Subject: Robot arm for exhibition halls

We hire out and run robot arms at trade fairs, and our own fitters keep them going. We need a large floor-standing six-axis arm that holds out a round platform with an exhibit on it. With the platform off, it works as an ordinary handling robot. We would take 400 a year.

It must reach 3,010 mm from its swing axis to the centre of its wrist, and carry 100 kg, platform included. An exhibit weighs up to 80 kg on a base 400 mm across, and we show it up to 3 m above the floor. Nobody rides on it. The arm must swing 180° each way, with a mechanical stop just past each end. The three main axes need 90°/s and the wrist 120°/s. Taught points must repeat within 0.3 mm.

Tools bolt to an ISO 9409-1-125-6-M10 flange. The arm stands on a steel floor plate 1,100 mm square, to which we weld M20 studs in your pattern. The base and its plugs must stay within that plate. The hall cranes allow 1,300 kg. Our cabinets have six servo outputs and run on three-phase 200 V, 5 kVA. Halls are dusty, at 5 to 40 °C.

Repairs come out of our pocket. Cables should last 3 million full swings. Two fitters should change a wrist in the hall within two hours. Running into the swing's stop should cost us a small part, not a main one. Arms may stand two years without mains and must still know their position.

We aim to pay €40,000 per arm without the cabinet. Processes and suppliers are your choice.

# The design

## What the exhibit does to the arm

The platform comes to about 18 kg, so with an 80 kg exhibit the flange carries 98 kg. The deck's centre lies 335 mm past the flange and 560 mm past the wrist's centre.

The reach is 285 + 1,150 sin 76° + √(1,590² + 250²) = 3,010 mm. Straight up, the wrist's centre stands at 650 + 1,150 + 1,610 = 3,410 mm.

With the arm stretched, the load puts 98 × 9.81 × 3.27 = 3,100 N m on the shoulder. The links, about 430 kg at 1.18 m, add 5,000 N m. That is 8,100 N m in all, and it decides the layout.

The mat alone can't hold the exhibit. The swing can brake with 9,400 N m against about 2,500 kg m², which at the deck makes 9,400 / 2,500 × 3.57 = 13 m/s². An 80 kg exhibit then pushes sideways with 1,070 N, more than it weighs. So eight 11 mm holes go through mat, board and deck on a 436 mm circle, just outside the exhibit's base. M10 bolts in them hold clamps that reach over the base's edge and press it down, or eyes for straps. Without that hold, the same push would tip an exhibit whose centre of gravity lies more than 80 × 9.81 × 0.2 / 1,070 = 0.15 m up. Four clamps with bolts and lock nuts, bought and not drawn in the model, come with each platform and stay within the 2 kg left of the 100. The crash test of the swing's stop must show that they hold there too.

## Where the weight goes

| Choice | Taken | Rejected |
|---|---|---|
| Shoulder load | Spring balancer, about 125 kg | A counterweight 0.6 m behind the axis needs 4,950 / (9.81 × 0.6) = 840 kg and breaks the 1,300 kg limit. An unaided drive needs twice the torque and a third motor size |
| Elbow drive | Motor on the elbow axis | A parallelogram takes motor and reducer, about 70 kg, off the elbow, but adds a long link and its bearings to maintain, and locks when arm and forearm are in line |
| Wrist motors | Beside the elbow, driving three nested shafts | In the wrist, 36 kg × 9.81 × 1.6 m = 565 N m, more than the elbow has to spare |
| Swing stop | Tipping dog | A fixed post and a 36 mm lug at 340 mm radius take over 6° out of the circle |

Nothing electric then passes the wrist, so no cable there wears.

## The balancer

Two nested springs (wires of 28 and 20 mm) give 129 N/mm together. They are squeezed 182 mm with the arm upright and 295 mm at 76°, so they pull with 23 to 38 kN. On a 130 mm lever that is 4,950 N m at 76° and next to nothing upright, much as the arm's lean adds to the load. With 100 kg at the flange, platform included, the worst remainder on the shoulder is estimated at 3,630 N m, still to be tested. On the deck, 335 mm further out, the same 100 kg adds at most 100 × 9.81 × 0.335 = 330 N m, which makes 3,960.

## Six axes, two motors

Three 3.7 kW motors (23.6 N m) drive the main axes and three 1.3 kW motors (8.3 N m) the wrist. Two sizes keep the price and the spares shelf down, and roll and bend share one reducer type. Output is motor × ratio × about 0.8, or the reducer's rating if lower.

| Axis | Ratio | Needs, N m | Has, N m |
|---|---|---|---|
| Swing | 204 | About 2,500 kg m² to accelerate | 3,770, or 86°/s² |
| Shoulder | 229 | 3,630 with the load at the flange, 3,960 with it on the deck | 4,320 |
| Elbow | 201 | 3,400 with the load at the flange, 3,730 with it on the deck | 3,790 |
| Roll, bend | 130.5, 128.9 | 550 | 840 |
| Twist | 81.6 | 160, exhibit 200 mm off centre | 490 |

The needs rest on estimated link masses. At 110°/s the swing motor turns at 110 / 6 × 204 = 3,740 rpm, under its 4,000.

The shoulder has a higher ratio than the elbow. At 201 it would give 3,790 N m, 4% less than it needs with the exhibit on the deck. At 229 it gives 23.6 × 229 × 0.8 = 4,320 N m, 9% over the estimated need and within the reducer's rating of 4,400. It still turns at 104°/s, with its motor at 3,970 rpm. The elbow has under 2% left with the exhibit on the deck. Unless the weighed links prove lighter, it needs a higher ratio and a reducer rated above its present 3,900 N m.

Cycloidal reducers suit because their own main bearings carry the next link, so no main axis needs a separate large bearing.

## Links

The lower arm is a cored iron box with 11 mm walls. Where it is thinnest, about 222 × 98 mm just under the elbow, 4,200 N m give some 12 MPa at rest.

The forearm is an aluminium tube. Past its root it measures 136 mm outside and 112 inside, where 2,300 N m give 17 MPa. In iron it would weigh some 24 kg more and take half of the torque that the elbow has to spare with the load at the flange.

## A full circle, then a stop

A lug on the turret tips a steel dog by 45° until its head lies on an iron anvil, at ±181.5°. The dog's neck, 32 × 25 mm, is meant to yield before the castings do, at about 200 kN or seven times the drive's peak. With the arm stretched out, an exhibit could then push with 7 × 1,070 = 7,500 N. Whether clamps, wrist and forearm bear that has to be worked out before the crash test; if they don't, the neck must be slimmer. After a crash the fitters take off the connector plate, draw one pin from behind and fit a new dog.

## Twisting the cables

The cables twist in one straight run up the swing axis, 530 mm long: 180° / 0.53 m = 340°/m. The order therefore asks for cables rated for ±360°/m and 5 million cycles. They lie parallel and untied between a clamp in the base and two clips on the turret. From there a sleeve climbs the lower arm to the elbow. Three plug sizes at the base prevent mix-ups. A 2.4 Ah cell keeps the encoders counting at 36 µA.

## Making 400 a year

| Pieces | Material | Process |
|---|---|---|
| Base, turret, lower arm, elbow housing, gear case, wrist base and body, balancer case | Ductile iron | Sand cast with cores, machined |
| Forearm, roll housing, wrist cover, bend cap | Aluminium A356 | Sand cast, machined |
| Motor frames | Aluminium 6063-T6 | Sawn from extrusion, bored |
| Spur and bevel gears | 16MnCr5 | Turned, hobbed or gashed, hardened, flanks ground |
| Shafts, dog pin, tool flange | 42CrMo4 | Turned or cut from bar and tube; running seats ground |
| Balancer springs | Spring steel | Hot-coiled, ends ground, peened, preset |
| Brackets, dog, adapter plate | S235, S355 | Laser cut, drilled; one bracket bent |
| Platform | S235, plywood, rubber | Sawn, rolled, laser cut, welded |

At this volume patterns and core boxes pay, and metal moulds for links over a metre long would not. The castings need draft, mostly 3 mm of stock on fitted faces, and openings through which the cores leave.

Bought: reducers, motor windings and rotors, brakes, bearings, seals, connectors, clamps and cables.

## Putting it together and taking it apart

1. Build the motors on the bench.
2. Bolt the swing reducer to the base and lower the turret onto it.
3. Add shoulder reducer, lower arm, elbow housing, then the gear case with shafts and forearm.
4. Build and shim the wrist on the bench. It slides onto the three keyed shafts and is held by twelve M8 screws.
5. Fit the harness, then the balancer with the arm upright, and last the platform.

The wrist comes off the same way. Each motor has four screws and two plugs. Two jacking screws take the springs' load off the balancer's pins. Each joint has gauge holes for a 6 mm pin, so zero can be reset in the hall.

## Check against the brief

| Target | Verdict |
|---|---|
| Reach 3,010 mm | Met |
| 100 kg with platform | Met on estimated loads with the weight at the flange; shoulder has 19% spare, elbow 11% |
| 80 kg exhibit, 400 mm base | Not shown: with the forearm stretched out, the shoulder needs about 3,960 N m of its 4,320 and the elbow 3,730 of its 3,790, too close for estimated masses. The links must be weighed before the elbow's drive is released. The base fits on the 472 mm mat, inside the holes for its clamps; whether these hold in a crash is to be worked out and tested |
| Shown at 3 m | Met, 3.4 m |
| ±180° and a stop | Met, stops at ±181.5° |
| 90 and 120°/s | Met: 104 or more, and 150 or more |
| Repeat within 0.3 mm | To be tested |
| ISO flange | Met: six M10 on a 125 mm circle, 80 mm recess, 160 mm outside |
| Within 1,100 mm plate | Met: 972 × 760 mm with plugs, if the swing axis stands 54 mm ahead of the plate's middle |
| Standing on that plate | Missed: stretched out, the arm tips unless the plate is anchored or ballasted |
| Under 1,300 kg | Not shown: 1,138 kg planned with platform, perhaps 1,200 as built, which leaves 100 for spreader and slings. The first arm must be weighed with them |
| 200 V, 5 kVA | Voltage met, 5 kVA not shown: lifting at 90°/s, the shoulder alone can briefly take 3,960 × 1.57 / 0.8 = 7,800 W. The supply should cover the average, not all motors at full power, so to be tested on a real show cycle; whether the cabinet bridges such peaks must be asked of the buyer |
| 5 to 40 °C, dust | Lip seals fitted; motor heat to be tested |
| 3 million swings | To be confirmed by the cable maker |
| Wrist in two hours | To be tested |
| Cheap stop repair | To be worked out, then tested in a crash; meant to cost only the dog and its pin |
| Two years without mains | Met: 2.4 Ah / 36 µA = 7.6 years, over five with ageing |
| €40,000 | Not costed; served by two motor sizes, a shared wrist reducer, sand castings and laser-cut plate. Prices for reducers, motors and castings must be in before release |

Trade-offs, and what they leave open:

- 100 kg on the deck, on top of the platform's own weight, needs 3,630 + 18 × 9.81 × 2.95 + 100 × 9.81 × 0.335 = 4,480 N m and overloads the shoulder by about 4%. The elbow would need 3,400 + 18 × 9.81 × 2.1 + 330 = 4,100, or 8% too much. The deck must therefore be marked for 80 kg.
- The cable twist is within 6% of its rating, so the maker must confirm the life for this very run.
- The horns that hold the balancer bend under its pull. That tilts one pin in its needle bearing and leaves an estimated static safety of 1.5. The bearing's life under that tilt has still to be worked out; if it is too short, the horns need ribs.
- Gear flanks are ground by an outside shop.

## Before an exhibit goes up over visitors

Two needs are still missed. The model below has the remedy for neither, and each holds up its release:

- Stretched out, arm and exhibit tip with 8,100 + 528 × 9.81 × 0.285 = 9,600 N m, but with the swing axis 54 mm ahead of the floor plate's middle, to keep the plugs on it, their weight holds only 1,218 × 9.81 × 0.496 = 5,900. The plate must be anchored to the hall floor or ballasted. At rest alone that takes 3,700 / (9.81 × 0.55) = 690 kg of ballast, centred on the plate. What hard stops add has still to be worked out, and which halls let their floor be drilled.
- Elbow and wrist have no buffered stops and rely on software limits, which the safety assessment must accept. The elbow must get stops like the shoulder's, and it has to be worked out where their lugs clear the outrigger and the cables over the whole range. The wrist's limits must be safety-rated, for which encoders and cabinet are still to be checked.

design.py (build123d, millimetres) builds the pieces and their assembly, and ends with product, the parts list, where each made piece names the folder of its shop programs. Its other words: bodies: what moves as one, the first standing still; joins: how the copies of a body hold; joints: a tree, each at 0 in the pose drawn; stops: copies that meet at the end of a range; loops: pins that close a linkage; couples: gears, screws, belts and cables; springs: their two ends; cables: drawn only; order: each copy with the way it comes from, and how far; show: about six seconds of the product at work; stands: false if it is held, hung or bolted down; mounted: what a wall, door or bench holds; carries: the load of its use; yearly: how many are made in a year; spec: the ratings, loads, sizes and flows of such a product; drives: what moves each axis; tools: tool points with their payload. Part 1 of 5:

FILE: design.py
"""Six-axis floor robot, 100 kg at 3,010 mm, with a spring balancer and a round show platform."""

import math
from collections import defaultdict, namedtuple
from functools import cache
from types import SimpleNamespace as Sizes

from build123d import *


# ---------------------------------------------------------------- Sizes

# Axes. In each link's frame x points forward, y to the robot's left and z up.
SHOULDER_X, SHOULDER_Z, ARM_L, FOREARM_Z, FOREARM_L, FLANGE_X = 285, 650, 1150, 250, 1590, 225
POSE = dict(swing=-10, shoulder=9, elbow=71, roll=0, bend=64, twist=0)
# The elbow counts from the lower arm; with the shoulder that gives -142.5 to +230 from the level.
RANGE = dict(swing=(-180, 180), shoulder=(-60, 76), elbow=(-66.5, 170), roll=(-360, 360), bend=(-130, 130), twist=(-360, 360))

BLUE, BLACK, GREY = "#1f6fd6 paint", "black paint", "#8c8a80 paint"
STOCK = 3  # machining stock on castings
DRAFT = 1.5
LEAD = 0.5  # lead-in chamfer
PLAY, PILOT_PLAY = 0.04, 0.1  # off a shaft in a slip fit, and off a large pilot
TIGHT, PRESS = 0.03, 0.08  # in a press fit: between ground faces, and on a turned sleeve or bush
GRIP, FLOAT = 0.012, 0.03  # on a bearing's shaft (k5) and off its housing (N7); on a housing in which the ring slides or is bonded (G7)
PITCH = {3: 0.5, 4: 0.7, 5: 0.8, 6: 1, 8: 1.25, 10: 1.5, 12: 1.75, 16: 2, 20: 2.5}
CLEAR = {3: 3.4, 4: 4.5, 5: 5.5, 6: 6.6, 8: 9, 10: 11, 12: 13.5, 16: 17.5, 20: 22}
HEAD = {3: (5.5, 2.5), 4: (7, 3), 5: (8.5, 4), 6: (10, 5), 8: (13, 6), 10: (16, 8), 12: (18, 10), 16: (24, 14), 20: (30, 17)}  # ISO 4762
BEARING = {6002: (15, 32, 9), 6003: (17, 35, 10), 6205: (25, 52, 15), 6207: (35, 72, 17), 6807: (35, 47, 7), 6812: (60, 78, 10),
           6816: (80, 100, 10), 6903: (17, 30, 7), 6904: (20, 37, 9), 6905: (25, 42, 9), 6909: (45, 68, 12), 16006: (30, 55, 9)}  # bore, outside, width
KEY = {4: (4, 2), 5: (5, 3), 6: (6, 3.5), 8: (7, 4)}  # DIN 6885, by width: height, depth in the shaft; the tubes' 4 mm keys lie half in the hub

# Two-stage cycloidal reducers; z runs from the output face toward the motor. Ratio: 1 + pins x planet teeth / sun teeth
# gears: module, teeth of the sun and of a planet
RV1 = Sizes(length=140, stack=122, body=350, flange=400, flange_z=(85, 110), screw=12, pcd=376, screws=[45, 60, 75, 165, *range(195, 360, 15)], out=296, race=14,
            pilot=130, hole=100, crank=40, gears=(1.5, 78, 65), planets=(124, 140), pins=60, bolt=16, bolt_r=112, bolts=(-21, -7, 7, 21), through=True)
RV2 = Sizes(length=130, stack=114, body=360, flange=420, flange_z=(80, 104), screw=12, pcd=392, screws=range(9, 360, 18), out=304, race=14,
            pilot=90, hole=60, crank=48, gears=(2, 15, 57), planets=(6, 22), pins=60, bolt=16, bolt_r=118, bolts=(-22.5, -7.5, 7.5, 22.5), through=False)
RV3 = Sizes(length=120, stack=104, body=292, flange=356, flange_z=(51, 80), screw=12, pcd=330, screws=[11.25 + 22.5 * k for k in range(16)], out=246, race=12,
            pilot=90, hole=50, crank=40, gears=(1.5, 18, 60), planets=(6, 22), pins=60, bolt=12, bolt_r=95, bolts=(-27, -13.5, 0, 13.5, 27), through=False)
RV4 = Sizes(length=76, stack=64, body=160, flange=192, flange_z=(30, 50), screw=8, pcd=176, screws=range(15, 360, 30), out=132, race=7,
            pilot=78, hole=42, crank=22, gears=(1, 36, 48), planets=(66, 76), pins=60, bolt=10, bolt_r=51, bolts=(-20, 0, 20), through=True)  # roll and bend
RV6 = Sizes(length=60, stack=50, body=136, flange=162, flange_z=(14, 42), screw=6, pcd=149, screws=range(15, 360, 30), out=116, race=5,
            pilot=60, hole=32, crank=18, gears=(1, 23, 46), planets=(52, 60), pins=40, bolt=8, bolt_r=49, bolts=(-18, 0, 18), through=False)
for unit in (RV1, RV2, RV3, RV4, RV6):
    unit.sun, unit.planet = (unit.gears[0] * teeth for teeth in unit.gears[1:])
    unit.crank_r, unit.ratio = (unit.sun + unit.planet) / 2, round(1 + unit.pins * unit.planet / unit.sun)
    unit.sweep = unit.sun + 2 * unit.planet + 2 * unit.gears[0]  # the circle that the planets' tips sweep
PILOT_H, MOTOR_GAP, SUN_END = 4, 18, 3  # carrier's pilot; from a reducer's end to its motor's flange; where a long input gear ends
PLANET_ROOM = 2.5  # from the planets' tips to the bored wall round them
# A collar on the input gear sets the swing wheel's weight, or a bevel gear's thrust, on the inner ring of its reducer's input bearing
INPUT_BEARING_W, END_PLAY, SWING_BEARING_Z, TWIST_BEARINGS_Z = 10, 0.2, 30, (8, 38)
CASE_PIN, CASE_PIN_L, DOWELS, TWIST_ZERO = 6, 16, (0, 180), 240  # the wrist reducers' flanges have reamed pin holes at these angles
# A diamond pin's head bears on two lands, so that its hole may lie 0.19 (pin of 6) or 0.1 (pin of 10) nearer to or further from the pilot or the round dowel
DIAMOND_LAND, DIAMOND_ANGLE = {6: 1, 10: 2}, 30  # the lands' width, by the pin's size; the slant of the four flats
GREASE_PORT, DRAIN_PORT, TAPER_PLUG_L = (10, 1), (18, 1.5), 8

# Angled power sockets: thread, flange, its screws, height of the plug's axis, bore over the frame's lead hole, that hole, one phase lead, the cable
M40 = Sizes(d=40, pitch=1.5, flange=(40, 60, 4), fixing=(30, 50), screw=(4, 10), rise=36, bore=32, hole=12, lead=3.8, cable=12)
M23 = Sizes(d=23, pitch=1, flange=(26, 40, 3), fixing=(18, 32), screw=(3, 8), rise=26, bore=17, hole=8, lead=2.4, cable=9)

# Servo motors
LARGE = Sizes(name="Large", square=180, pilot=114.3, pcd=200, screw=12, screw_l=40, flange=22, frame=148, shield=164, brake=200, flats=174, stator=155, rotor=104,
              core=45, front=6207, rear=6205, seal=52, tie=8, tie_r=86, tie_l=160, brake_d=128, brake_screw=6, hub=20, hub_key=6, can=157, cap=84,
              shaft=28, shoulder=12, seat=40, key=(8, 32), end_screw=8, shrink=0.18, power=M40, wave=(43.5, 51.6, 0.6, 2.4), preload=100,
              retainer=(64, 86, 98), retainer_screw=(5, 16), circlip=(1.5, 33, 1.6, 5.6, 3.9, 5))  # 3.7 kW, 23.6 N m: 15.4 kPa in an air gap 90 long
SMALL = Sizes(name="Small", square=130, pilot=110, pcd=145, screw=8, screw_l=35, flange=20, frame=142, shield=154, brake=185, flats=126, stator=108, rotor=66,
              core=32, front=6205, rear=6003, seal=40, tie=6, tie_r=61.5, tie_l=150, brake_d=87, brake_screw=5, hub=15, hub_key=5, can=110, cap=70,
              shaft=20, shoulder=28, seat=55, key=(6, 45), end_screw=6, shrink=0.13, power=M23, wave=(29, 34.6, 0.4, 1.7), preload=60,
              retainer=(46, 60, 70), retainer_screw=(3, 10), circlip=(1.2, 23.9, 1.3, 4.4, 3, 4))  # 1.3 kW, 8.3 N m
# The front bearing locates the rotor, warm or cold. A retainer (bore, bolt circle, outside) clamps its outer ring, which stands a little proud;
# a DIN 471 circlip (thickness; groove's diameter and width; lug, back, lug's width) holds its inner ring to the shaft's shoulder
RETAINER_T, RING_PROUD = 3, 0.2
MOTOR_PILOT_H, SPIGOT_H, FRONT_BEARING_Z, COIL_END, COVER_LIP, CAN_H, CAP_H = 5, 3, 5, 12, 6, 20, 40
BOARD_D, BOARD_T, BOARD_PCD, STANDOFF, ENCODER_SOCKET = 56, 1.6, 44, 10, 12
SHAFT_END, MAGNET_Z = -2, 4.5  # from the brake's back: a brass holder keeps the magnet clear of the steel, 1.3 under its sensor

# Spur gears: module, teeth. Mitre gears: teeth, and their front face from the apex
SWING_PINION, SWING_WHEEL, WRIST_PINION, WRIST_WHEEL, CROSS_WHEEL, CROSS_PINION = (3, 24), (3, 96), (2, 36), (2, 58), (2, 64), (2, 40)
# After hardening, a gear grinder's shop grinds the spur flanks to ISO 1328 grade 5 (they run at up to 14.3 m/s), and generates the mitres' flanks
# by grinding to ISO 17485 grade 6 and laps them in marked pairs (up to 8.1 m/s). The mitres are gashed on the mill, so their teeth are straight
BEVEL_MODULE, BEND_BEVEL, TWIST_BEVEL, BACKLASH = 3, (24, 27.5), (16, 17), 0.06  # each gear gives half of a mesh's backlash
END_WASHER = {5: (20, 3), 6: (26, 3), 8: (36, 5)}  # by screw: outside, thickness
HARD_WASHER = {8: (8.4, 16, 1.6), 10: (10.5, 20, 2), 12: (13, 24, 2.5)}  # ISO 7089, 300 HV. At 24, 38 and 55 kN of preload they put under 180 MPa on cast aluminium

# Base
FOOT_X, FOOT_Y, FOOT_T, DRUM_R, DRUM_TOP = 368, 380, 32, 255, 279
FOOT_PAD, SOLE_Z = 132, 1  # the sole stands clear between its four pads
BOX_BACK, BOX_Y, BOX_H, DUCT_FRONT, DUCT_H = -500, 102, 145, -372, 345
DECK_Z, TUBE_D = 175, 65  # reducer's deck and the cable tube through it
PLATE_T, PLUG_Z, BATTERY_Z = 6, (72, 132, 192), 268
# Three sizes of heavy-duty connector (24B, 16B, 10B), so that no plug fits another's socket: the distance of their screws
PLUG_SPANS = {"Base": 130, "Base wrist": 103, "Base signal": 83}
GASKET_T, LID_GASKET_T, SQUEEZED = 2, 1, 0.8  # washers in a gasket's holes stop it at this share of its thickness
BATTERY_BOARD, BATTERY_HOLES, HOLDER_AT = (100, 60), (88, 48), (-26, 6)
HOLDER_PEGS, PEG_D = [(2.75, 6), (49.23, -6)], 2.64  # the pegs of a Keystone 2460 AA holder, from its plus pin
SHELF_L, SHELF_Z, BASE_CLAMP_X, EARTH_AT = 250, 42, -274, (DUCT_FRONT - 18, -45, 175)
DRAIN_ANGLE, DRAIN_Z, SUMP_R = 120, 150, 42.5  # a gallery under the deck lets the old grease out below the swing reducer
# The swing's stop. 1.5 degrees past either end of a full turn, a lug on the turret has tipped a dog until its head lies flat on an iron anvil; the flank
# that meets the lug then stands upright, 24 high. The dog's neck yields first, at 200 kN (7 times the drive's peak), and it is renewed after a crash
DOG_X, DOG_Z, DOG_T, DOG_TILT, DOG_PIN_D, DOG_PLAY = -357, 232, 25, 45, 25, 0.75
DOG_FLANK, DOG_NOSE, DOG_NECK, DOG_HUB, DOG_KEEL, LUG_W = 27, 78, 32, 32, (82, 39), 36  # from the pin, tipped: flank and top; neck's width; hub's radius; keel's radius and half angle
CHEEK_X, CHEEK_TOP, ANVIL_Y, ANVIL_T = (-327, -305), 270, (55, 96), 30  # the cheek that carries the pin's other end; the anvils bridge from it to the duct
# Turret
DISC_R, DISC_Z, TRAY_Z, RIM_Z, DOME_Z = 328, 285, 312, 336, 374
CHEEK_R, CHEEK_OUT, HUB_FACE = 225, 76, -78
NECK_OUT, NECK_WALL = 116, 28  # the box under the cheek, on the motor's side
CHEEK_IN, MOTOR2_Y = HUB_FACE + RV2.flange_z[1], HUB_FACE + RV2.length + MOTOR_GAP
NECK_IN = CHEEK_IN + 4
MOTOR1_ANGLE, PINION_FLOOR = 118, 304
SWING_ZERO = (216, 68)  # radius and angle of the zero holes of axis 1
SHOULDER_ZERO, ELBOW_ZERO, BEND_ZERO = 246, 205, (-74, 18)  # those of axes 2, 3 and 5, from their axes
TURRET_CLAMP = (132, -220, 350)
# The harness takes the swing's twist in one straight run: from its bend near the base's sole, up through the tube, to two clips on a bracket of the turret.
# They stand a little behind axis 1, clear of the shoulder's stop lug
HARNESS_D, HARNESS_BEND_R, HARNESS_Z, HARNESS_X, HARNESS_CLIP_PITCH = 40, 70, (100, 630), -12, 19
BUFFER_H, STOP_R, STOP_Y, STOP_ANGLES = 14, 248, -26, (97, -79)  # the lugs of the shoulder's buffers, from upright; the arm meets them at 79 and -61

# Balancer; its z runs from the trunnions along the rod
TRUNNION_X, TRUNNION_Z, BALANCER_Y, HORN_GAP, HORN_T, CRANK_R, CRANK_DIP = -315, 625, -180, 152, 50, 130, 2
# Under the balancer a slanting saddle ties the right horn's cradle to the left horn, so that the trunnions stay in line under the springs' pull
SADDLE_X, SADDLE_TOP, SADDLE_T, SADDLE_ANGLE = -187, 436, 32, 18
CASE_D, CASE_BORE, CASE_BACK, CASE_FRONT, CAP_T, CAP_PCD, BOSS_Y = 286, 254, -200, 275, 20, 272, 148
CASE_STEP = 2  # the barrel is slimmer behind the collar that carries the trunnions
ROD_D, ROD_THREAD, BUSH_D, EYE_W, EYE_L, PIN_PCD, HORN_BORE = 40, (24, 2), 48, 44, 95, 74, 56
# Case and eye each rock on two sealed needle bearings RNA 4908 (36 kN, 53 kN static; each takes 19 kN at most), which run on hard, ground pins
PIN_D, NEEDLE_D, NEEDLE_W, THRUST_WASHER = 48, 62, 22, (48.2, 74, 2)
PISTON_Z, PISTON_T, SPRING_Z, SPRING_END, GUIDE_Z = -125, 24, -160, 270, 170  # with the arm upright
# Hot-coiled 51CrV4, peened and preset: at full stroke they see 620 and 650 MPa of nominal shear, where such springs bear about 790
SPRINGS = dict(outer=(28, 240, 7.5, "right"), inner=(20, 172, 10, "left"))  # wire, outside, active coils, hand
SPRING_FREE, SPRING_STEP = 612, 14  # the inner spring stands on a step that centres the outer one, and is shorter by two steps
BUSH_L, BUSH_LIP, RUNNING, WIPER = 20, 2, 0.06, (ROD_D, 62, 7)

# Lower arm. Rows: z, half width at the outer face and at the inner face, y of the outer face and of the inner face
ARM_ROWS = [(20, 180, 199, -316, -70), (160, 138, 187, -316, -70), (300, 106, 162, -314, -76), (500, 94, 136, -310, -96), (740, 92, 120, -306, -126),
            (840, 94, 116, -304, -150), (960, 104, 118, -303, -205), (1040, 122, 134, -303, -214), (1140, 136, 150, -303, -214)]
ARM_WALL, HUB_R, HUB_FLOOR, LUG_Y, SLOT_W, HUB_CAP_D = 11, 205, -116, -238, 56, 62
SCOOP_X, SCOOP_Z, SCOOP_R = -252, 320, 192  # a hollow in its back clears the balancer
HEAD_R, HEAD_OUT, HEAD_FLOOR, HEAD_FACE = 162, -316, -282, -236
CLAMP_X, CLAMP_Z, PAD_Y, BRACKET_T, SLEEVE_D = -15, (315, 760), -328, 6, 52

# Elbow housing and forearm, from the elbow axis
RING_R, CASE_Y, CASE_X, CASE_Z, SIDE_T = 185, 135, (190, 315), (115, 385), 24
CASE_FOOT_T, CASE_DRAFT = 25, 1.1
RING_FACE, MOTOR3_Y = HEAD_FACE + RV3.flange_z[1], HEAD_FACE + RV3.length + MOTOR_GAP
WRIST_MOTORS = dict(twist=(45, 218), bend=(315, 238), roll=(225, 258))  # angle about the forearm, x of the gear pair
GEAR_W, REAR_WALL = 16, 214
ROOT_FLANGE, ROOT_D, ROOT_END, ROOT_PCD, FOREARM_D, COLLAR_X, BARREL_D, BARREL_PCD, FOREARM_WALL = 238, 162, 485, 208, 130, 1255, 190, 166, 12
FOREARM_END, ROOT_T = 1275, 24
OUTRIGGER_X, OUTRIGGER_T, OUTRIGGER_R, OUTRIGGER_END, TAB_L, TAB_ANGLE, GLAND_YZ, GLAND_THREAD = 281, 8, 10, -500, 100, 60, (-448, 135), (50, 1.5)
CLIP_W, CLIP_WALL, CLIP_TAB, CLIP_REACH, OUTRIGGER_CLIP = 17, 3, 2, {18: 18, 25: 21, 40: 29}, (-290, 62)  # cable clips: from bundle to screw, by size; the first one's screw
# Each shaft: its bar, bore and ground seats; from, rear shoulder, front shoulder, to; its key's width; its keys' length and middle
SHAFTS = dict(twist=Sizes(d=16, bore=0, seat=15, z=(205, 234, 1470, 1494), key=5, keys=[(14, 226), (18, 1483)]),
              bend=Sizes(d=25, bore=18, seat=24, z=(238, 254, 1429, 1468), key=4, keys=[(14, 246), (32, 1450)]),
              roll=Sizes(d=35, bore=28, seat=34, z=(269, 314, 1270, 1310), key=4, keys=[(25, 286), (25, 1294)]))
BEND_SEAT, ROLL_SEAT = SHAFTS["bend"].seat, SHAFTS["roll"].seat
CAGES, CAGE_L, CAGE_INSET = dict(twist=(15, 18), bend=(24, 28)), 17, 400  # needle cages between the shafts: journal and outside; from the shaft's ends
SHIM = 2  # each bevel pair has a spacer that is ground to set its mesh

# Wrist, from its centre
ROLL_FACE, NOSE_X, BEND_FACE, JOURNAL_Y, FORK_Y, FORK_OUT, BODY_FRONT, TWIST_FACE = -195, 48, 60, -56, -58, -100, 165, 207
BEND_RING_R, BEND_CAP_Y, COVER_T = 108, 152, 14
# The bend pinion's hollow shank carries a stub shaft for the twist bevel, so that all three long shafts slide into the wrist
SHANK_END, SHANK_STEP, COUPLING_X, STUB_X = -158, -119, (-117, -76), (-93.5, -17.5)
TOOL_D, TOOL_PCD, TOOL_RECESS = 160, 125, 80  # ISO 9409-1-125-6-M10

# Platform, from the tool flange
# The adapter plate's ends are round, so that it turns clear of the barrel with the wrist fully bent
ADAPTER, ADAPTER_T, BEAM, BEAM_L, DECK_X, DECK_D, DECK_T, RIM_D, MAT_T = (220, 160), 15, (80, 50, 4), 570, 335, 500, 3, 25, 6
BEAM_TOP, BEAM_HOLES, BOARD_PLY, RIM_WALL = 0, (85, 285), 18, 2

# ---------------------------------------------------------------- Drawing aids

WAY = {"+X": (1, 0, 0), "-X": (-1, 0, 0), "+Y": (0, 1, 0), "-Y": (0, -1, 0), "+Z": (0, 0, 1), "-Z": (0, 0, -1)}
SIDE = Plane((0, 0, 0), (1, 0, 0), (0, -1, 0))  # sketches in x and z
CUT = Mode.SUBTRACT


def facing(up, at=(0, 0, 0)):
    """A plane through a point, with its z along one of the six ways."""
    return Plane(tuple(at), (0, 1, 0) if "X" in up else (1, 0, 0), WAY[up])


def on(up, at=(0, 0, 0), spin=0):
    """The place of a round piece whose z points that way."""
    return facing(up, at).location * Rot(0, 0, spin)


def polar(r, angle):
    return r * math.cos(math.radians(angle)), r * math.sin(math.radians(angle))


def circle_of(place, pcd, angles, z=0):
    """The points of a bolt circle."""
    return [(place * Pos(*polar(pcd / 2, a), z)).position for a in angles]


def oblong(x0, x1, y0, y1, r=0):
    return [(x0, y0, r), (x1, y0, r), (x1, y1, r), (x0, y1, r)]


def octagon(flats, r=0):
    return [(*polar(flats / 2 / math.cos(math.pi / 8), 22.5 + 45 * k), r) for k in range(8)]


def outline(points):
    """A sketch through corners (x, y) or (x, y, radius)."""
    if sum(a[0] * b[1] - a[1] * b[0] for a, b in zip(points, [*points[1:], points[0]])) < 0:
        points = points[::-1]
    corners = []
    for k, p in enumerate(points):
        here, r = Vector(*p[:2]), p[2] if len(p) > 2 else 0
        if not r:
            corners.append([here])
            continue
        u, v = ((Vector(*points[j % len(points)][:2]) - here).normalized() for j in (k - 1, k + 1))
        half = math.acos(u.dot(v)) / 2
        corners.append([here + u * (r / math.tan(half)), here + (u + v).normalized() * (r / math.sin(half) - r), here + v * (r / math.tan(half))])
    edges = []
    for a, b in zip(corners, corners[1:] + corners[:1]):
        edges += [Edge.make_three_point_arc(*a)] if len(a) == 3 else []
        edges += [Edge.make_line(a[-1], b[0])] if (a[-1] - b[0]).length > 1e-6 else []
    return Face(Wire(edges))


def prism(points, z0, z1, plane=Plane.XY, draft=0, mode=Mode.ADD):
    """Extrudes an outline from z0 to z1 of a plane; with draft it narrows toward z1."""
    face = plane.offset(z0) * outline(points)
    return extrude(face if z1 > z0 else -face, abs(z1 - z0), taper=draft, mode=mode)


def slab(points, y0, y1, draft=0, edge=0, mode=Mode.ADD):
    """Extrudes an outline in x and z from y0 to y1, and rounds the edges of both faces."""
    solid = prism(points, -y0, -y1, SIDE, draft, Mode.PRIVATE).solid()
    if edge:
        solid = solid.fillet(edge, [e for f in solid.faces().filter_by(Axis.Y) for e in f.edges()])
    return add(solid, mode=mode)


def buttress(points, x0, x1, edge):
    """Extrudes an outline in y and z from x0 to x1, and rounds the edges of both faces."""
    solid = prism(points, x0, x1, Plane.YZ, mode=Mode.PRIVATE).solid()
    return add(solid.fillet(edge, [e for f in solid.faces().filter_by(Axis.X) for e in f.edges()]))


def spun(profile, plane=Plane.XY, mode=Mode.ADD):
    """Revolves a profile of (radius, z) about a plane's z."""
    return revolve(plane * (Plane.XZ * outline(profile)), Axis(plane.origin, plane.z_dir), mode=mode)


def rod(d, z0, z1, x=0, y=0):
    return Solid.make_cylinder(d / 2, z1 - z0, Plane((x, y, z0)))


def steps(z, *lengths):
    """One side of a turned profile: from z, each (diameter, up to z)."""
    points = []
    for d, to in lengths:
        points += [(d / 2, z), (d / 2, to)]
        z = to
    return points


def profile(outside, inside=None, lead=LEAD):
    """A closed turned profile, with a lead-in on each square outer edge."""
    loop = outside + (inside or [(0, outside[0][1]), (0, outside[-1][1])])[::-1]
    points = []
    for k, p in enumerate(loop):
        u, v = (Vector(*loop[j % len(loop)]) - Vector(*p) for j in (k - 1, k + 1))
        if p[0] and abs(u.dot(v)) < 1e-6 and v.cross(u).Z > 0 and min(u.length, v.length) > 2.2 * lead:
            points += [tuple(Vector(*p) + w.normalized() * lead)[:2] for w in (u, v)]
        else:
            points.append(p)
    return points


def ring(bore, d, z0, z1, lead=0.3):
    return profile(steps(z0, (d, z1)), steps(z0, (bore, z1)), lead)


# Machined features. Each is cut from the side "up"; the programs are written from the same lists.
Flat = namedtuple("Flat", "name up at size stock", defaults=[STOCK])  # a face, size about at
Seat = namedtuple("Seat", "name up at d height rough fit boss", defaults=[0, False, 0])  # at: its floor; rough: the hole before; boss: a spigot that stays
Holes = namedtuple("Holes", "name up at d depth kind above", defaults=["drill", 0])  # kind: drill, tap, ream, spot or sink; above: metal over the mouth
Slot = namedtuple("Slot", "name up at to width depth")  # a keyway with round ends


def thread(size):
    """Diameter and pitch of a thread that is given by its diameter, or by both."""
    return size if isinstance(size, tuple) else (size, PITCH[size])


def drilled(holes):
    """Diameter and full depth of the drill that comes first."""
    if holes.kind == "tap":
        d, pitch = thread(holes.d)
        return round(d - pitch + 0.01, 1), holes.depth + 2.5 * pitch
    return (holes.d - (0.2 if holes.d <= 13 else 0.5), holes.depth + 2) if holes.kind == "ream" else (holes.d, holes.depth)


def cutters(f):
    """What a feature takes away."""
    def round_(points, at):
        return facing(f.up, at) * Solid.revolve(Plane.XZ * outline(points), 360, Axis.Z)

    if isinstance(f, Flat):
        return [facing(f.up, f.at) * Solid.make_box(*f.size, f.stock + 1, Plane((-f.size[0] / 2, -f.size[1] / 2, 0)))]
    if isinstance(f, Seat):
        r, h, b = f.d / 2, f.height, f.boss / 2
        wall = [(r, h - LEAD), (r + LEAD, h), (r + LEAD, h + 0.2)] if f.fit and not b else [(r, h + 0.2)]
        middle = [(b - LEAD - 0.2, h + 0.2), (b, h - LEAD)] if b else [(0, h + 0.2)]
        return [round_([(b, 0), (r, 0), *wall, *middle], f.at)]
    if isinstance(f, Slot):
        a, b = Vector(f.at), Vector(f.to)
        half = ((b - a).length + f.width) / 2
        face = Plane((a + b) / 2, b - a, WAY[f.up]) * outline(oblong(-half, half, -f.width / 2, f.width / 2, f.width / 2))
        return [Solid.extrude(face.moved(Pos(Vector(WAY[f.up]))), Vector(WAY[f.up]) * -(f.depth + 1))]
    d, depth = drilled(f)
    r, top = (thread(f.d)[0] if f.kind == "tap" else f.d) / 2, f.above + 0.2
    neck = [(r, -f.depth), (d / 2, -f.depth)] if depth > f.depth else []
    tip = 0 if f.kind == "spot" else d / 2 * math.tan(math.radians(31 if f.kind == "sink" else 20))
    return [round_([(0, top), (r, top), *neck, (d / 2, -depth), (0, -depth - tip)], at) for at in f.at]


def machine(features):
    for feature in features:
        add(cutters(feature), mode=CUT, clean=False)


def keyseat(d, width, length, z):
    """The keyway of a shaft along z, on its +x side, with its middle at z."""
    return Slot("keyway", "+X", (d / 2, 0, z - (length - width) / 2), (d / 2, 0, z + (length - width) / 2), width, KEY[width][1])


def keyway_top(bore, width):
    return bore / 2 + KEY[width][0] - KEY[width][1] + 0.3


def keyway(bore, width, z0, z1):
    """Cuts a hub's keyway, on its +x side."""
    prism(oblong(0, keyway_top(bore, width), -width / 2, width / 2), z0, z1, mode=CUT)


def involute(angle):
    return math.tan(angle) - angle


def half_tooth(module, teeth, r):
    """Half the angle that a 20 degree involute tooth takes at radius r."""
    pitch_r, pressure = module * teeth / 2, math.radians(20)
    return (math.pi * module / 2 - BACKLASH) / (2 * pitch_r) + involute(pressure) - involute(math.acos(min(1, pitch_r * math.cos(pressure) / r)))


def tip_d(gear):
    return gear[0] * (gear[1] + 2)


def centres(a, b):
    return a[0] * (a[1] + b[1]) / 2


def cut_teeth(gear, z0, z1):
    """Cuts spur teeth into a blank; one tooth stands on +x."""
    module, teeth = gear
    root, top = module * (teeth / 2 - 1.25), tip_d(gear) / 2 + 0.5
    foot = max(root, module * teeth / 2 * math.cos(math.radians(20)))
    radii = [root] * (foot > root) + [foot, (foot + top) / 2, top]
    a, b = ([polar(r, side * (180 / teeth - math.degrees(half_tooth(module, teeth, r)))) for r in radii] for side in (-1, 1))
    gap = Face(Wire([Edge.make_three_point_arc(*a[-3:]), Edge.make_line(a[-1], b[-1]), Edge.make_three_point_arc(*b[:-4:-1]),
                     *Wire.make_polygon(b[-3::-1] + a[:-2], close=False).edges()]))
    space = Solid.extrude(Pos(0, 0, z0 - 0.2) * gap, (0, 0, z1 - z0 + 0.4))
    add([Rot(0, 0, (k + 0.5) * 360 / teeth) * space for k in range(teeth)], mode=CUT, clean=False)


def on_cone(teeth, height, across=0):
    """A point at the large end of a mitre gear, above its pitch cone. The apex is the origin, and the gear lies below it."""
    r = BEVEL_MODULE * teeth / 2
    return Vector(r + height / math.sqrt(2), across, -r + height / math.sqrt(2))


def bevel_flank(teeth):
    """Height and half width of a stub tooth's gap at the large end, from root to tip."""
    virtual = teeth * math.sqrt(2)
    pitch_r, flank = BEVEL_MODULE * virtual / 2, []
    for share in (-0.6, -0.3, 0, 0.3, 0.6, 1):
        r = pitch_r + share * BEVEL_MODULE
        angle = math.pi / virtual - half_tooth(BEVEL_MODULE, virtual, r)
        flank.append((r * math.cos(angle) - pitch_r, r * math.sin(angle)))
    return [(-BEVEL_MODULE, flank[0][1] - 0.15), *flank]


def bevel_head(gear):
    """The blank of a mitre gear, from its back over the tips to its front."""
    teeth, front = gear
    back, tip = on_cone(teeth, -3 * math.sqrt(2)), on_cone(teeth, 0.8 * BEVEL_MODULE)
    return [(back.X, back.Z), (tip.X, tip.Z), (tip.X * front / -tip.Z, -front)]


def cut_bevel_teeth(gear):
    """Cuts straight bevel teeth; one gap lies on +x."""
    teeth, flank = gear[0], bevel_flank(gear[0])
    section = [on_cone(teeth, h, -w) for h, w in flank[::-1]] + [on_cone(teeth, h, w) for h, w in flank]
    space = Solid.make_loft([Wire.make_polygon([p * k for p in section]) for k in (0.55, 1.1)], ruled=True)
    add([Rot(0, 0, k * 360 / teeth) * space for k in range(teeth)], mode=CUT, clean=False)


def carrier_bolts(rv, place=Pos(), z=0):
    """Three groups, one on each post between the crankshafts."""
    return circle_of(place, 2 * rv.bolt_r, [post + a for post in (60, 180, 300) for a in rv.bolts], z)


def case_screws(rv, place=Pos(), z=0):
    return circle_of(place, rv.pcd, rv.screws, z)


def motor_screws(motor, place=Pos(), z=0):
    return circle_of(place, motor.pcd, range(45, 360, 90), z)


def zero_hole(up, at, depth=7):
    """Each joint has one on either link, parallel to its axis. At zero the two are in line, and one gauge pin 6 x 100 enters both while the encoder is set."""
    return Holes("zero hole", up, [at], 6, depth, "ream", 1)


def case_pins(rv, place=Pos(), z=0):
    return circle_of(place, rv.pcd, DOWELS if rv is RV4 else [TWIST_ZERO], z)


def eye_threads(up, points, d, depth):
    """For DIN 580 eye bolts, which come out again once the load is set down."""
    return Holes("eye bolts", up, points, d, depth, "tap")


# ---------------------------------------------------------------- Where the links and the drives stand

TURRET = Rot(0, 0, POSE["swing"])
ARM = TURRET * Pos(SHOULDER_X, 0, SHOULDER_Z) * Rot(0, POSE["shoulder"], 0)
ELBOW = ARM * Pos(0, 0, ARM_L) * Rot(0, -POSE["elbow"], 0)
FOREARM = ELBOW * Pos(0, 0, FOREARM_Z)
WRIST = FOREARM * Pos(FOREARM_L, 0, 0) * Rot(POSE["roll"], 0, 0)
HAND = WRIST * Rot(0, POSE["bend"], 0)
TOOL = HAND * Pos(FLANGE_X, 0, 0) * Rot(POSE["twist"], 0, 0)

RV1_AT = Pos(0, 0, DECK_Z)
RV2_ON_TURRET, RV2_ON_ARM = on("+Y", (SHOULDER_X, HUB_FACE, SHOULDER_Z)), on("+Y", (0, HUB_FACE, 0), 180 - CRANK_DIP)
RV3_ON_ARM, RV3_ON_ELBOW = on("+Y", (0, HEAD_FACE, ARM_L), 30), on("+Y", (0, HEAD_FACE, 0))
RV4_AT, RV5_AT, RV6_AT = on("-X", (ROLL_FACE, 0, 0)), on("+Y", (0, BEND_FACE, 0)), on("-X", (TWIST_FACE, 0, 0))
MOTOR1_XY = polar(centres(SWING_PINION, SWING_WHEEL), MOTOR1_ANGLE)
MOTOR1_AT, MOTOR2_AT, MOTOR3_AT = on("+Z", (*MOTOR1_XY, DOME_Z), -90), on("+Y", (SHOULDER_X, MOTOR2_Y, SHOULDER_Z), 180), on("+Y", (0, MOTOR3_Y, 0), 90)
WRIST_MOTOR_YZ = {axis: polar(centres(WRIST_PINION, WRIST_WHEEL), angle) for axis, (angle, _) in WRIST_MOTORS.items()}
WRIST_MOTOR_AT = {axis: on("-X", (CASE_X[0], y, FOREARM_Z + z), dict(twist=180, bend=0, roll=-90)[axis]) for axis, (y, z) in WRIST_MOTOR_YZ.items()}
CROSS_X = centres(CROSS_WHEEL, CROSS_PINION)

CRANK_X, CRANK_Z = polar(CRANK_R, 180 + CRANK_DIP)
ROD_LINE = (TURRET.inverse() * ARM * Pos(CRANK_X, 0, CRANK_Z)).position - Vector(TRUNNION_X, 0, TRUNNION_Z)
BALANCER = TURRET * Pos(TRUNNION_X, BALANCER_Y, TRUNNION_Z) * Rot(0, math.degrees(math.atan2(ROD_LINE.X, ROD_LINE.Z)), 0)
EYE_Z = round(math.hypot(SHOULDER_X - TRUNNION_X, SHOULDER_Z - TRUNNION_Z) - CRANK_R)  # with the arm upright
DRAWN_OUT = ROD_LINE.length - EYE_Z
SPRING_L = SPRING_END - SPRING_Z - DRAWN_OUT

# ---------------------------------------------------------------- Base

ANCHORS = [(sx * (FOOT_X - a), sy * (FOOT_Y - b), FOOT_T - 1) for sx in (-1, 1) for sy in (-1, 1) for a, b in ((38, 90), (90, 38))]
FOOT_PADS = [(sx * (FOOT_X - FOOT_PAD / 2 - 1), sy * (FOOT_Y - FOOT_PAD / 2 - 1)) for sx in (-1, 1) for sy in (-1, 1)]
PLATE_SCREWS = [(BOX_BACK, y, z) for y in (-80, 80) for z in (36, 128, 220, 312)]
DOG_PIVOT, DOG_MIDDLE, ANVIL_Z, DOG_BOSS_R = (DUCT_FRONT - 18, 0, DOG_Z), DOG_X + DOG_T / 2, DOG_Z + DOG_FLANK, 25
DRAIN_AT = Rot(0, 0, DRAIN_ANGLE) * on("+X", (DRUM_R - 5, 0, DRAIN_Z))
# Folded over its foot, the whole robot hangs from a spreader on four M20 eyes of 1,200 kg each; the same threads take its shipping skid
BASE_EYES = [(sx * (FOOT_X - 36), sy * (FOOT_Y - 36), FOOT_T - 1) for sx in (-1, 1) for sy in (-1, 1)]
BASE_ROOM = [(0, SOLE_Z), (DRUM_R - 17, SOLE_Z), (DRUM_R - 24, DECK_Z - 32, 20), (0, DECK_Z - 32)]
BASE_WELL = [(0, DECK_Z + STOCK), (150, DECK_Z + STOCK), (160, DECK_Z - 10, 8), (DRUM_R - 25, DECK_Z - 10, 12), (DRUM_R - 27, 205, 60), (206, DRUM_TOP - 8),
             (206, DRUM_TOP), (0, DRUM_TOP)]
BASE_CUTS = [
    *[Flat("foot pad", "-Z", (x, y, 0), (FOOT_PAD + 4,) * 2) for x, y in FOOT_PADS],
    Seat("reducer deck", "+Z", (0, 0, DECK_Z), 312, STOCK, 50),
    Seat("reducer pilot", "+Z", (0, 0, DECK_Z - 5), RV1.pilot, 5, 50, True),
    Seat("cable tube seat", "+Z", (0, 0, DECK_Z - 43), TUBE_D, 38, 50, True),
    Holes("carrier bolts", "+Z", carrier_bolts(RV1, RV1_AT), RV1.bolt, 37, "tap"),
    Holes("anchor spot faces", "+Z", ANCHORS + BASE_EYES, 42, 0, "spot", 1),
    Holes("anchor holes", "+Z", ANCHORS, CLEAR[20], FOOT_T - 0.5),
    Holes("connector plate screws", "-X", [(x + SQUEEZED * GASKET_T, y, z) for x, y, z in PLATE_SCREWS], 6, 13, "tap"),
    Holes("earth screw", "-X", [EARTH_AT], 6, 8.5, "tap"),
    *[Flat("anvil", "+Z", (DOG_MIDDLE, s * sum(ANVIL_Y) / 2, ANVIL_Z), (DOG_T + 2 * DOG_PLAY, 66)) for s in (-1, 1)],
    Flat("dog slot", "+Z", (DOG_MIDDLE, 0, DOG_Z - DOG_BOSS_R - 1), (DOG_T + 2 * DOG_PLAY, 96), 2 * DOG_BOSS_R + 2),
    Holes("dog pivot", "-X", [DOG_PIVOT], DOG_PIN_D, CHEEK_X[1] - DOG_PIVOT[0], "ream"),
    Holes("sump", "+Z", [(*polar(SUMP_R, DRAIN_ANGLE), DECK_Z - 5)], 12, DECK_Z - 5 - DRAIN_Z),
    eye_threads("+Z", BASE_EYES, 20, FOOT_T + 4),
    zero_hole("+Z", (*polar(*SWING_ZERO), DRUM_TOP)),
]
BASE_HOLES = [(DRAIN_AT, Holes("drain gallery", "+Z", [(0, 0, 0)], DRAIN_PORT[0] - DRAIN_PORT[1], DRUM_R - 5 - SUMP_R - 2, "sink", 1)),
              (DRAIN_AT, Holes("drain thread", "+Z", [(0, 0, 0)], DRAIN_PORT, 13, "tap", 1))]


@cache
def base_tunnel():
    """The cable way from the connector window to the room under the deck."""
    with BuildPart() as p:
        slab([(BOX_BACK + 20, 14, 8), (-200, 14), (-200, BOX_H - 14), (DUCT_FRONT - 18, BOX_H - 14, 20), (DUCT_FRONT - 18, DUCT_H - 14, 10),
              (BOX_BACK + 20, DUCT_H - 14, 8)], -84, 84)
        prism(oblong(-68, 68, 40, 310, 15), BOX_BACK - STOCK, BOX_BACK + 25, Plane.YZ)
    return p.part


@cache
def base_casting():
    corner = [(FOOT_X - 30, FOOT_Y - 200, 80), (FOOT_X, FOOT_Y - 135, 40), (FOOT_X, FOOT_Y, 30), (FOOT_X - 135, FOOT_Y, 40), (FOOT_X - 200, FOOT_Y - 30, 80)]
    foot = [(sx * x, sy * y, r) for sx, sy in ((1, 1), (-1, 1), (-1, -1), (1, -1)) for x, y, r in corner[::sx * sy]]
    tunnel = base_tunnel()
    with BuildPart() as p:
        prism(foot, SOLE_Z, FOOT_T, draft=3)
        fillet(p.faces().sort_by(Axis.Z)[-1].edges(), 5)
        for x, y in FOOT_PADS:
            prism(oblong(x - FOOT_PAD / 2, x + FOOT_PAD / 2, y - FOOT_PAD / 2, y + FOOT_PAD / 2, 30), SOLE_Z, -STOCK, draft=5)
        spun([(0, 20), (DRUM_R + 16, 20), (DRUM_R + 16, FOOT_T - 1), (DRUM_R, FOOT_T + 1, 14), (DRUM_R - 8, 208, 80), (225, DRUM_TOP, 4), (0, DRUM_TOP)])
        for front, top, half in ((-200, BOX_H, BOX_Y + 1), (DUCT_FRONT, DUCT_H, BOX_Y)):
            box = prism(oblong(BOX_BACK - 30, front, -half, half, 16), SOLE_Z, top, draft=1.1, mode=Mode.PRIVATE).solid()
            add(box.fillet(8, box.faces().sort_by(Axis.Z)[-1].edges()))
        # The stop dog's fork: cheek, anvils and pin bosses
        prism(oblong(*CHEEK_X, -ANVIL_Y[1] + 8, ANVIL_Y[1] - 8, 6), BOX_H - 5, ANVIL_Z - ANVIL_T + 4)
        prism(oblong(-ANVIL_Y[1] - 2, ANVIL_Y[1] + 2, ANVIL_Z - ANVIL_T - 6, CHEEK_TOP, 10), *CHEEK_X, Plane.YZ)
        for s in (-1, 1):
            prism(oblong(s * ANVIL_Y[0], s * ANVIL_Y[1], ANVIL_Z - ANVIL_T, ANVIL_Z + STOCK, 2.5), DUCT_FRONT - 12, CHEEK_X[0] + 4, Plane.YZ)
        add([facing("+X", (0, 0, DOG_Z)) * rod(2 * DOG_BOSS_R, *ends) for ends in ((DUCT_FRONT - 12, DOG_X + 1.5), (DOG_X + DOG_T - 1.5, CHEEK_X[0] + 4))])
        split(bisect_by=Plane.YZ.offset(BOX_BACK + SQUEEZED * GASKET_T))
        spun(BASE_ROOM, mode=CUT)
        spun(BASE_WELL, mode=CUT)
        prism(oblong(10, DRUM_R - 14, -16, 16), DECK_Z - 28, DRAIN_Z - 16, Plane.XY.rotated((0, 0, DRAIN_ANGLE)), draft=10)  # rib for the drain
        add([tunnel, rod(54, 0, DRUM_TOP)], mode=CUT)
    return p.part


def finished(blank, features, placed=()):
    """A casting or a block with its machined features; those of placed come each with its place."""
    with BuildPart() as p:
        add(blank)
        machine(features)
        for place, holes in placed:
            add([place * hole for hole in cutters(holes)], mode=CUT, clean=False)
    return p.part


def make_base():
    return finished(base_casting(), BASE_CUTS, BASE_HOLES)


# ---------------------------------------------------------------- Turret

HORN_FACES = {"-Y": (TRUNNION_X, BALANCER_Y - HORN_GAP - HORN_T - 3, TRUNNION_Z), "+Y": (TRUNNION_X, BALANCER_Y + HORN_GAP + HORN_T + 3, TRUNNION_Z)}
BUFFERS = [Pos(SHOULDER_X, STOP_Y, SHOULDER_Z) * Rot(0, a, 0) * on("-X" if a > 0 else "+X", (0, 0, STOP_R)) for a in STOP_ANGLES]
SWING_GREASE = [(*polar(100, a), DOME_Z) for a in (-110, -160)]  # the inlet, and an air bleed for the first fill; the outlet is in the base
EAR_Y, EAR_TOP = (-3, 60), SHOULDER_Z + SHOULDER_ZERO + 11  # the ear on the cheek that carries the zero hole of axis 2
TURRET_EYES = [(SHOULDER_X - 28, 42, EAR_TOP + 1), *[(TRUNNION_X + 8, BALANCER_Y + s * (HORN_GAP + HORN_T / 2), TRUNNION_Z + 64) for s in (-1, 1)]]
CLAMP_SCREWS, CLAMP_RISE, CLAMP_FOOT = (-42, 42), 34, 6
CLIP_THREAD = Holes("clip screw", "+Z", [(0, 0, 0)], 6, 10, "tap")
SHOULDER_GREASE = circle_of(MOTOR2_AT, 220, [90])
TURRET_ROOM = [(0, DISC_Z - STOCK), (RV1.body / 2 - STOCK, DISC_Z - STOCK), (RV1.body / 2 - STOCK, DISC_Z + 10), (160, DISC_Z + 10), (156, 344), (151, 349),
               (35, 349), (35, DOME_Z + STOCK), (0, DOME_Z + STOCK)]
TURRET_CUTS = [
    Holes("tray drains", "-Z", circle_of(Pos(), 560, (40, 55, 70, 85, 150, 165, 195, 210, 285, 320), DISC_Z + 1), 8, TRAY_Z - DISC_Z),
    Holes("tooling holes", "+Y", [(x, BALANCER_Y + HORN_GAP + HORN_T, z) for x, z in ((-262, 360), (-262, 420), (-262, 480), (-262, 540), (-212, 480), (-320, 540))], 8, HORN_T + 1),
    Holes("tooling holes", "+Y", case_screws(RV2, RV2_ON_TURRET, CHEEK_OUT - HUB_FACE)[12:16], 8, CHEEK_OUT - CHEEK_IN + STOCK + 1),  # on case screws
    Seat("swing reducer face", "-Z", (0, 0, DISC_Z), RV1.flange + 6, STOCK, RV1.body - 10),
    Seat("swing reducer seat", "-Z", (0, 0, DISC_Z + 13), RV1.body, 13, 312, True),
    Seat("planet room", "-Z", (0, 0, DECK_Z + RV1.planets[1] + 5), RV1.sweep + 2 * PLANET_ROOM, DECK_Z + RV1.planets[1] - DISC_Z - 8, 304),
    Seat("bearing face", "-Z", (0, 0, 352), 124, STOCK, 66),
    Seat("centre gear bearing", "-Z", (0, 0, 362), 100 + FLOAT, 10, 66, True),
    Seat("tube seal", "-Z", (0, 0, 370), 85, 8, 66, True),
    Seat("swing motor pad", "+Z", (*MOTOR1_XY, DOME_Z), 232, STOCK, 90),
    Seat("swing motor pilot", "+Z", (*MOTOR1_XY, DOME_Z - 7), LARGE.pilot, 7, 90, True),
    Holes("swing motor screws", "+Z", motor_screws(LARGE, MOTOR1_AT), LARGE.screw, 22, "tap"),
    Holes("case screw spot faces", "+Z", case_screws(RV1, z=TRAY_Z - 1), 23, 0, "spot", 3),
    Holes("case screws", "-Z", case_screws(RV1, z=DISC_Z), CLEAR[RV1.screw], TRAY_Z - DISC_Z),
    Holes("swing grease ports", "+Z", SWING_GREASE, GREASE_PORT, 28, "tap"),
    zero_hole("+Z", (*polar(*SWING_ZERO), TRAY_Z), TRAY_Z - DISC_Z),
    zero_hole("-Y", (SHOULDER_X, EAR_Y[0], SHOULDER_Z + SHOULDER_ZERO), EAR_Y[1] - EAR_Y[0] + 1),
    eye_threads("+Z", TURRET_EYES, 12, 23),
    Seat("shoulder reducer face", "-Y", (SHOULDER_X, CHEEK_IN, SHOULDER_Z), RV2.flange + 4, STOCK, RV2.body - 10),
    Seat("shoulder reducer seat", "-Y", (SHOULDER_X, CHEEK_IN + 11, SHOULDER_Z), RV2.body, 11, 312, True),
    Holes("shoulder case screws", "-Y", case_screws(RV2, RV2_ON_TURRET, RV2.flange_z[1]), RV2.screw, 25, "tap"),
    Seat("shoulder motor face", "+Y", (SHOULDER_X, MOTOR2_Y, SHOULDER_Z), 250, CHEEK_OUT + 10 - MOTOR2_Y, 100),
    Seat("shoulder motor pilot", "+Y", (SHOULDER_X, MOTOR2_Y - 17, SHOULDER_Z), LARGE.pilot, 17, 100, True),
    Holes("shoulder motor screws", "+Y", motor_screws(LARGE, MOTOR2_AT), LARGE.screw, 20, "tap"),
    Holes("shoulder grease port", "+Y", SHOULDER_GREASE, GREASE_PORT, 19, "tap"),
    *[feature for up, at in HORN_FACES.items() for feature in (
        Seat("trunnion face", up, at, 112, STOCK),
        Seat("trunnion bore", up, Vector(at) - Vector(WAY[up]) * (HORN_T + 4), HORN_BORE, HORN_T + 4, 0, True),
        Holes("trunnion screws", up, circle_of(on(up, at), PIN_PCD, range(45, 360, 90)), 8, 16, "tap"))],
]


NECK_INSIDE, NECK_MOUTH, NECK_CORE_HOLE = (NECK_IN + NECK_WALL, NECK_OUT - NECK_WALL), (200, 246), (32, (132, NECK_OUT, 455))

def neck_room():
    """The neck's core. It leaves through a hole in the outer wall, and through the disc, where the box drains."""
    (back, front), (d, at) = NECK_MOUTH, NECK_CORE_HOLE
    corners = [(back, DISC_Z - 15), (front, DISC_Z - 15), (front, 345, 30), (260, 388, 40), (330, 450, 9), (200, 452, 130), (112, 535, 10), (112, 386, 16), (165, 380, 30), (back, 335, 30)]
    return prism(corners, *(-y for y in NECK_INSIDE), SIDE, mode=Mode.PRIVATE).solid().fuse(facing("+Y", at) * rod(d, -NECK_WALL - 1, 30))


@cache
def turret_casting():
    right, left = BALANCER_Y - HORN_GAP, BALANCER_Y + HORN_GAP
    axis2, (mx, my), tx, tz = facing("+Y", (SHOULDER_X, 0, SHOULDER_Z)), MOTOR1_XY, TRUNNION_X, TRUNNION_Z
    with BuildPart() as p:
        # Disc with its cable tray and the dome over the swing gears
        spun([(0, DISC_Z - STOCK), (201, DISC_Z - STOCK), (203, DISC_Z + 1), (DISC_R, DISC_Z + 1), (DISC_R - 1, DISC_Z + 14), (DISC_R - 3, DISC_Z + 16),
              (DISC_R - 9, DISC_Z + 17), (DISC_R - 12, DISC_Z + 20), (DISC_R - 14, RIM_Z - 2), (DISC_R - 16, RIM_Z), (DISC_R - 24, RIM_Z), (DISC_R - 26, RIM_Z - 2),
              (DISC_R - 28, TRAY_Z, 8), (176, TRAY_Z), (172, DOME_Z, 22), (0, DOME_Z)])
        prism(oblong(mx - 96, mx + 96, my - 96, my + 96, 46), TRAY_Z - 5, DOME_Z + STOCK, draft=2)
        cx, cy, cz = TURRET_CLAMP
        prism(oblong(cx - 56, cx + 56, cy - 25, cy + 25, 14), TRAY_Z - 5, cz, draft=2)
        stop = [(DISC_R - 22, 45), (DISC_R - 1, 45, 4), (DISC_R - 1, LUG_W / 2, 3), (-DOG_X - 1, LUG_W / 2, 2)]  # lug of the swing's stop
        prism(stop + [(x, -y, *r) for x, y, *r in stop[::-1]], DISC_Z + 1, RIM_Z)
        # Cheek on its neck and buttress; the neck, a closed box, takes the twist from the balancer's pull and from the swing
        slab([(80, 300), (276, 300), (296, 368, 70), (440, 500), (285, 640), (72, 610)], NECK_IN, NECK_OUT, edge=10)
        spun([(0, CHEEK_OUT - 4), (148, CHEEK_OUT - 4), (170, NECK_OUT + 1), (0, NECK_OUT + 1)], axis2, CUT)
        spun([(0, CHEEK_IN - STOCK), (CHEEK_R, CHEEK_IN - STOCK, 5), (CHEEK_R, CHEEK_OUT, 14), (146, CHEEK_OUT, 6), (140, CHEEK_OUT + 10, 4), (122, CHEEK_OUT + 10),
              (120, MOTOR2_Y + STOCK), (0, MOTOR2_Y + STOCK)], axis2)
        buttress([(-126, 300), (146, 300), (140, 380, 60), (NECK_OUT - 12, 440), (CHEEK_IN + 14, 440), (CHEEK_IN - 12, 398, 20), (-118, 398, 25)], 206, 264, 9)
        for angle in STOP_ANGLES:
            s = math.copysign(1, angle)
            lug = [(0, 219), (0, 275, 5), (s * 30, 275, 16), (s * 62, 219)]
            frame = Pos(SHOULDER_X, 0, SHOULDER_Z) * Rot(0, angle, 0)
            add(frame * slab(lug, STOP_Y - 24, CHEEK_IN + 8, mode=Mode.PRIVATE))
            add(frame * slab([(0, 205), *lug[1:-1], (s * 70, 205)], CHEEK_IN + 8, CHEEK_OUT - 22, mode=Mode.PRIVATE))
        slab(oblong(SHOULDER_X - 15, SHOULDER_X + 15, SHOULDER_Z + 219, EAR_TOP, 5), EAR_Y[0], CHEEK_IN + 4)
        prism(oblong(SHOULDER_X - 48, SHOULDER_X + 48, CHEEK_IN - 1, EAR_Y[1], 7), SHOULDER_Z + CHEEK_R - 16, TURRET_EYES[0][2])  # pad for the riser and an eye bolt
        # Horns for the balancer; the right one stands on a cradle
        slab([(tx - 62, tz - 62, 58), (tx + 70, tz - 62, 40), (tx + 115, tz - 88, 20), (22, tz - 88, 10), (22, tz - 25, 30), (-45, tz + 50, 30), (tx + 80, tz + 42, 60),
              (tx + 45, tz + 64, 50), (tx - 62, tz + 64, 58)], right - HORN_T, right, edge=7)
        buttress([(-212, 328), (-212, 300), (-252, 300), (right - HORN_T + 4, tz - 125), (right - HORN_T + 4, tz - 60), (right - 10, tz - 60), (right - 10, tz - 78)], -185, 10, 9)
        across = Plane((SADDLE_X, BALANCER_Y, 0), (*polar(1, 90 + SADDLE_ANGLE), 0), (*polar(1, SADDLE_ANGLE), 0))
        prism([(-56, 300), (180, 300), (180, SADDLE_TOP), (-60, SADDLE_TOP, 60), (-172, 520), (-186, 520)], -SADDLE_T / 2, SADDLE_T / 2, across)
        slab([(-290, 300), (-110, 300), (-125, 390, 60), (tx + 50, tz + 64, 58), (tx - 66, tz + 64, 58), (tx - 66, tz - 40, 50), (-290, 440, 80)], left, left + HORN_T, edge=7)
        slab(oblong(tx + 75, -70, tz - 48, tz + 18, 22), right - HORN_T - 1, right - HORN_T + 14, draft=20, mode=CUT)
        for up, at in HORN_FACES.items():
            spun([(0, -8), (54, -8), (52, STOCK), (0, STOCK)], facing(up, at))
        # Rooms in the neck and for the gears
        add(neck_room(), mode=CUT)
        spun(TURRET_ROOM, mode=CUT)
        add(rod(96, PINION_FLOOR, DOME_Z + STOCK, mx, my), mode=CUT)
        spun([(0, 0), (RV2.body / 2 - STOCK, 0), (RV2.body / 2 - STOCK, CHEEK_IN + 8), (160, CHEEK_IN + 8), (159, MOTOR2_Y - 18), (157, MOTOR2_Y - 16), (53, MOTOR2_Y - 16), (53, 100), (0, 100)], axis2, CUT)
    return p.part


def on_neck(y, z, spin):
    """A place on the neck's rear face."""
    return Pos(80, y, 300) * Rot(0, -math.degrees(math.atan2(80 - 72, 610 - 300)), 0) * on("-X", (0, 0, z - 300), spin)


# Past the harness bracket, one clip holds the cables of motor 2, and one keeps those for the arm clear of the tube
NECK_CLIP, DOME_CLIP = on_neck(66, 528, 180), on("+Z", (36, -110, DOME_Z), -110)
HARNESS_BRACKET_AT, HARNESS_BRACKET_SCREWS = on("-Y", (0, NECK_IN, 0)), [(100, NECK_IN, z) for z in (420, 470)]
# Two pins set that bracket, one in a hole and one in a slot, and end flush with it
BRACKET_PIN_D, BRACKET_PIN_L, BRACKET_PIN_PLAY, BRACKET_PINS = 6, 16, 0.4, [(95, NECK_IN, z) for z in (400, 490)]
# Each with its place; they are drilled in a jig
TURRET_HOLES = [(Pos(TURRET_CLAMP), Holes("clamp screws", "+Z", [(x, 0, 0) for x in CLAMP_SCREWS], 6, 10, "tap")),
                *[(place, Holes("buffer stud", "+Z", [(0, 0, 0)], 8, 23, "tap")) for place in BUFFERS], *[(place, CLIP_THREAD) for place in (NECK_CLIP, DOME_CLIP)],
                (Pos(), Holes("bracket screws", "-Y", HARNESS_BRACKET_SCREWS, 8, 17, "tap")),
                (Pos(), Holes("bracket pins", "-Y", BRACKET_PINS, BRACKET_PIN_D, BRACKET_PIN_L - BRACKET_T, "ream"))]


def make_turret():
    return finished(turret_casting(), TURRET_CUTS, TURRET_HOLES)


# ---------------------------------------------------------------- Lower arm

BRACKET_SCREWS = [[(x, PAD_Y, CLAMP_Z[0] + z) for x, z in ((55, -22), (55, 22))], [(30, PAD_Y, CLAMP_Z[1] + z) for z in (-115, 50)]]
ARM_WINDOWS = [facing("-Y", (0, -270, 515)), facing("+Y", (0, -160, 760))]  # core holes
WINDOW_D, WINDOW_L, HUB_SLANT = 66, 115, [(-112, -230), (-345, 262), (-400, 262), (-400, -230)]
ARM_EYES, ARM_ZERO = [(0, PAD_Y, 895), (72, PAD_Y, 935)], (0, RING_FACE - 6, ARM_L - ELBOW_ZERO)
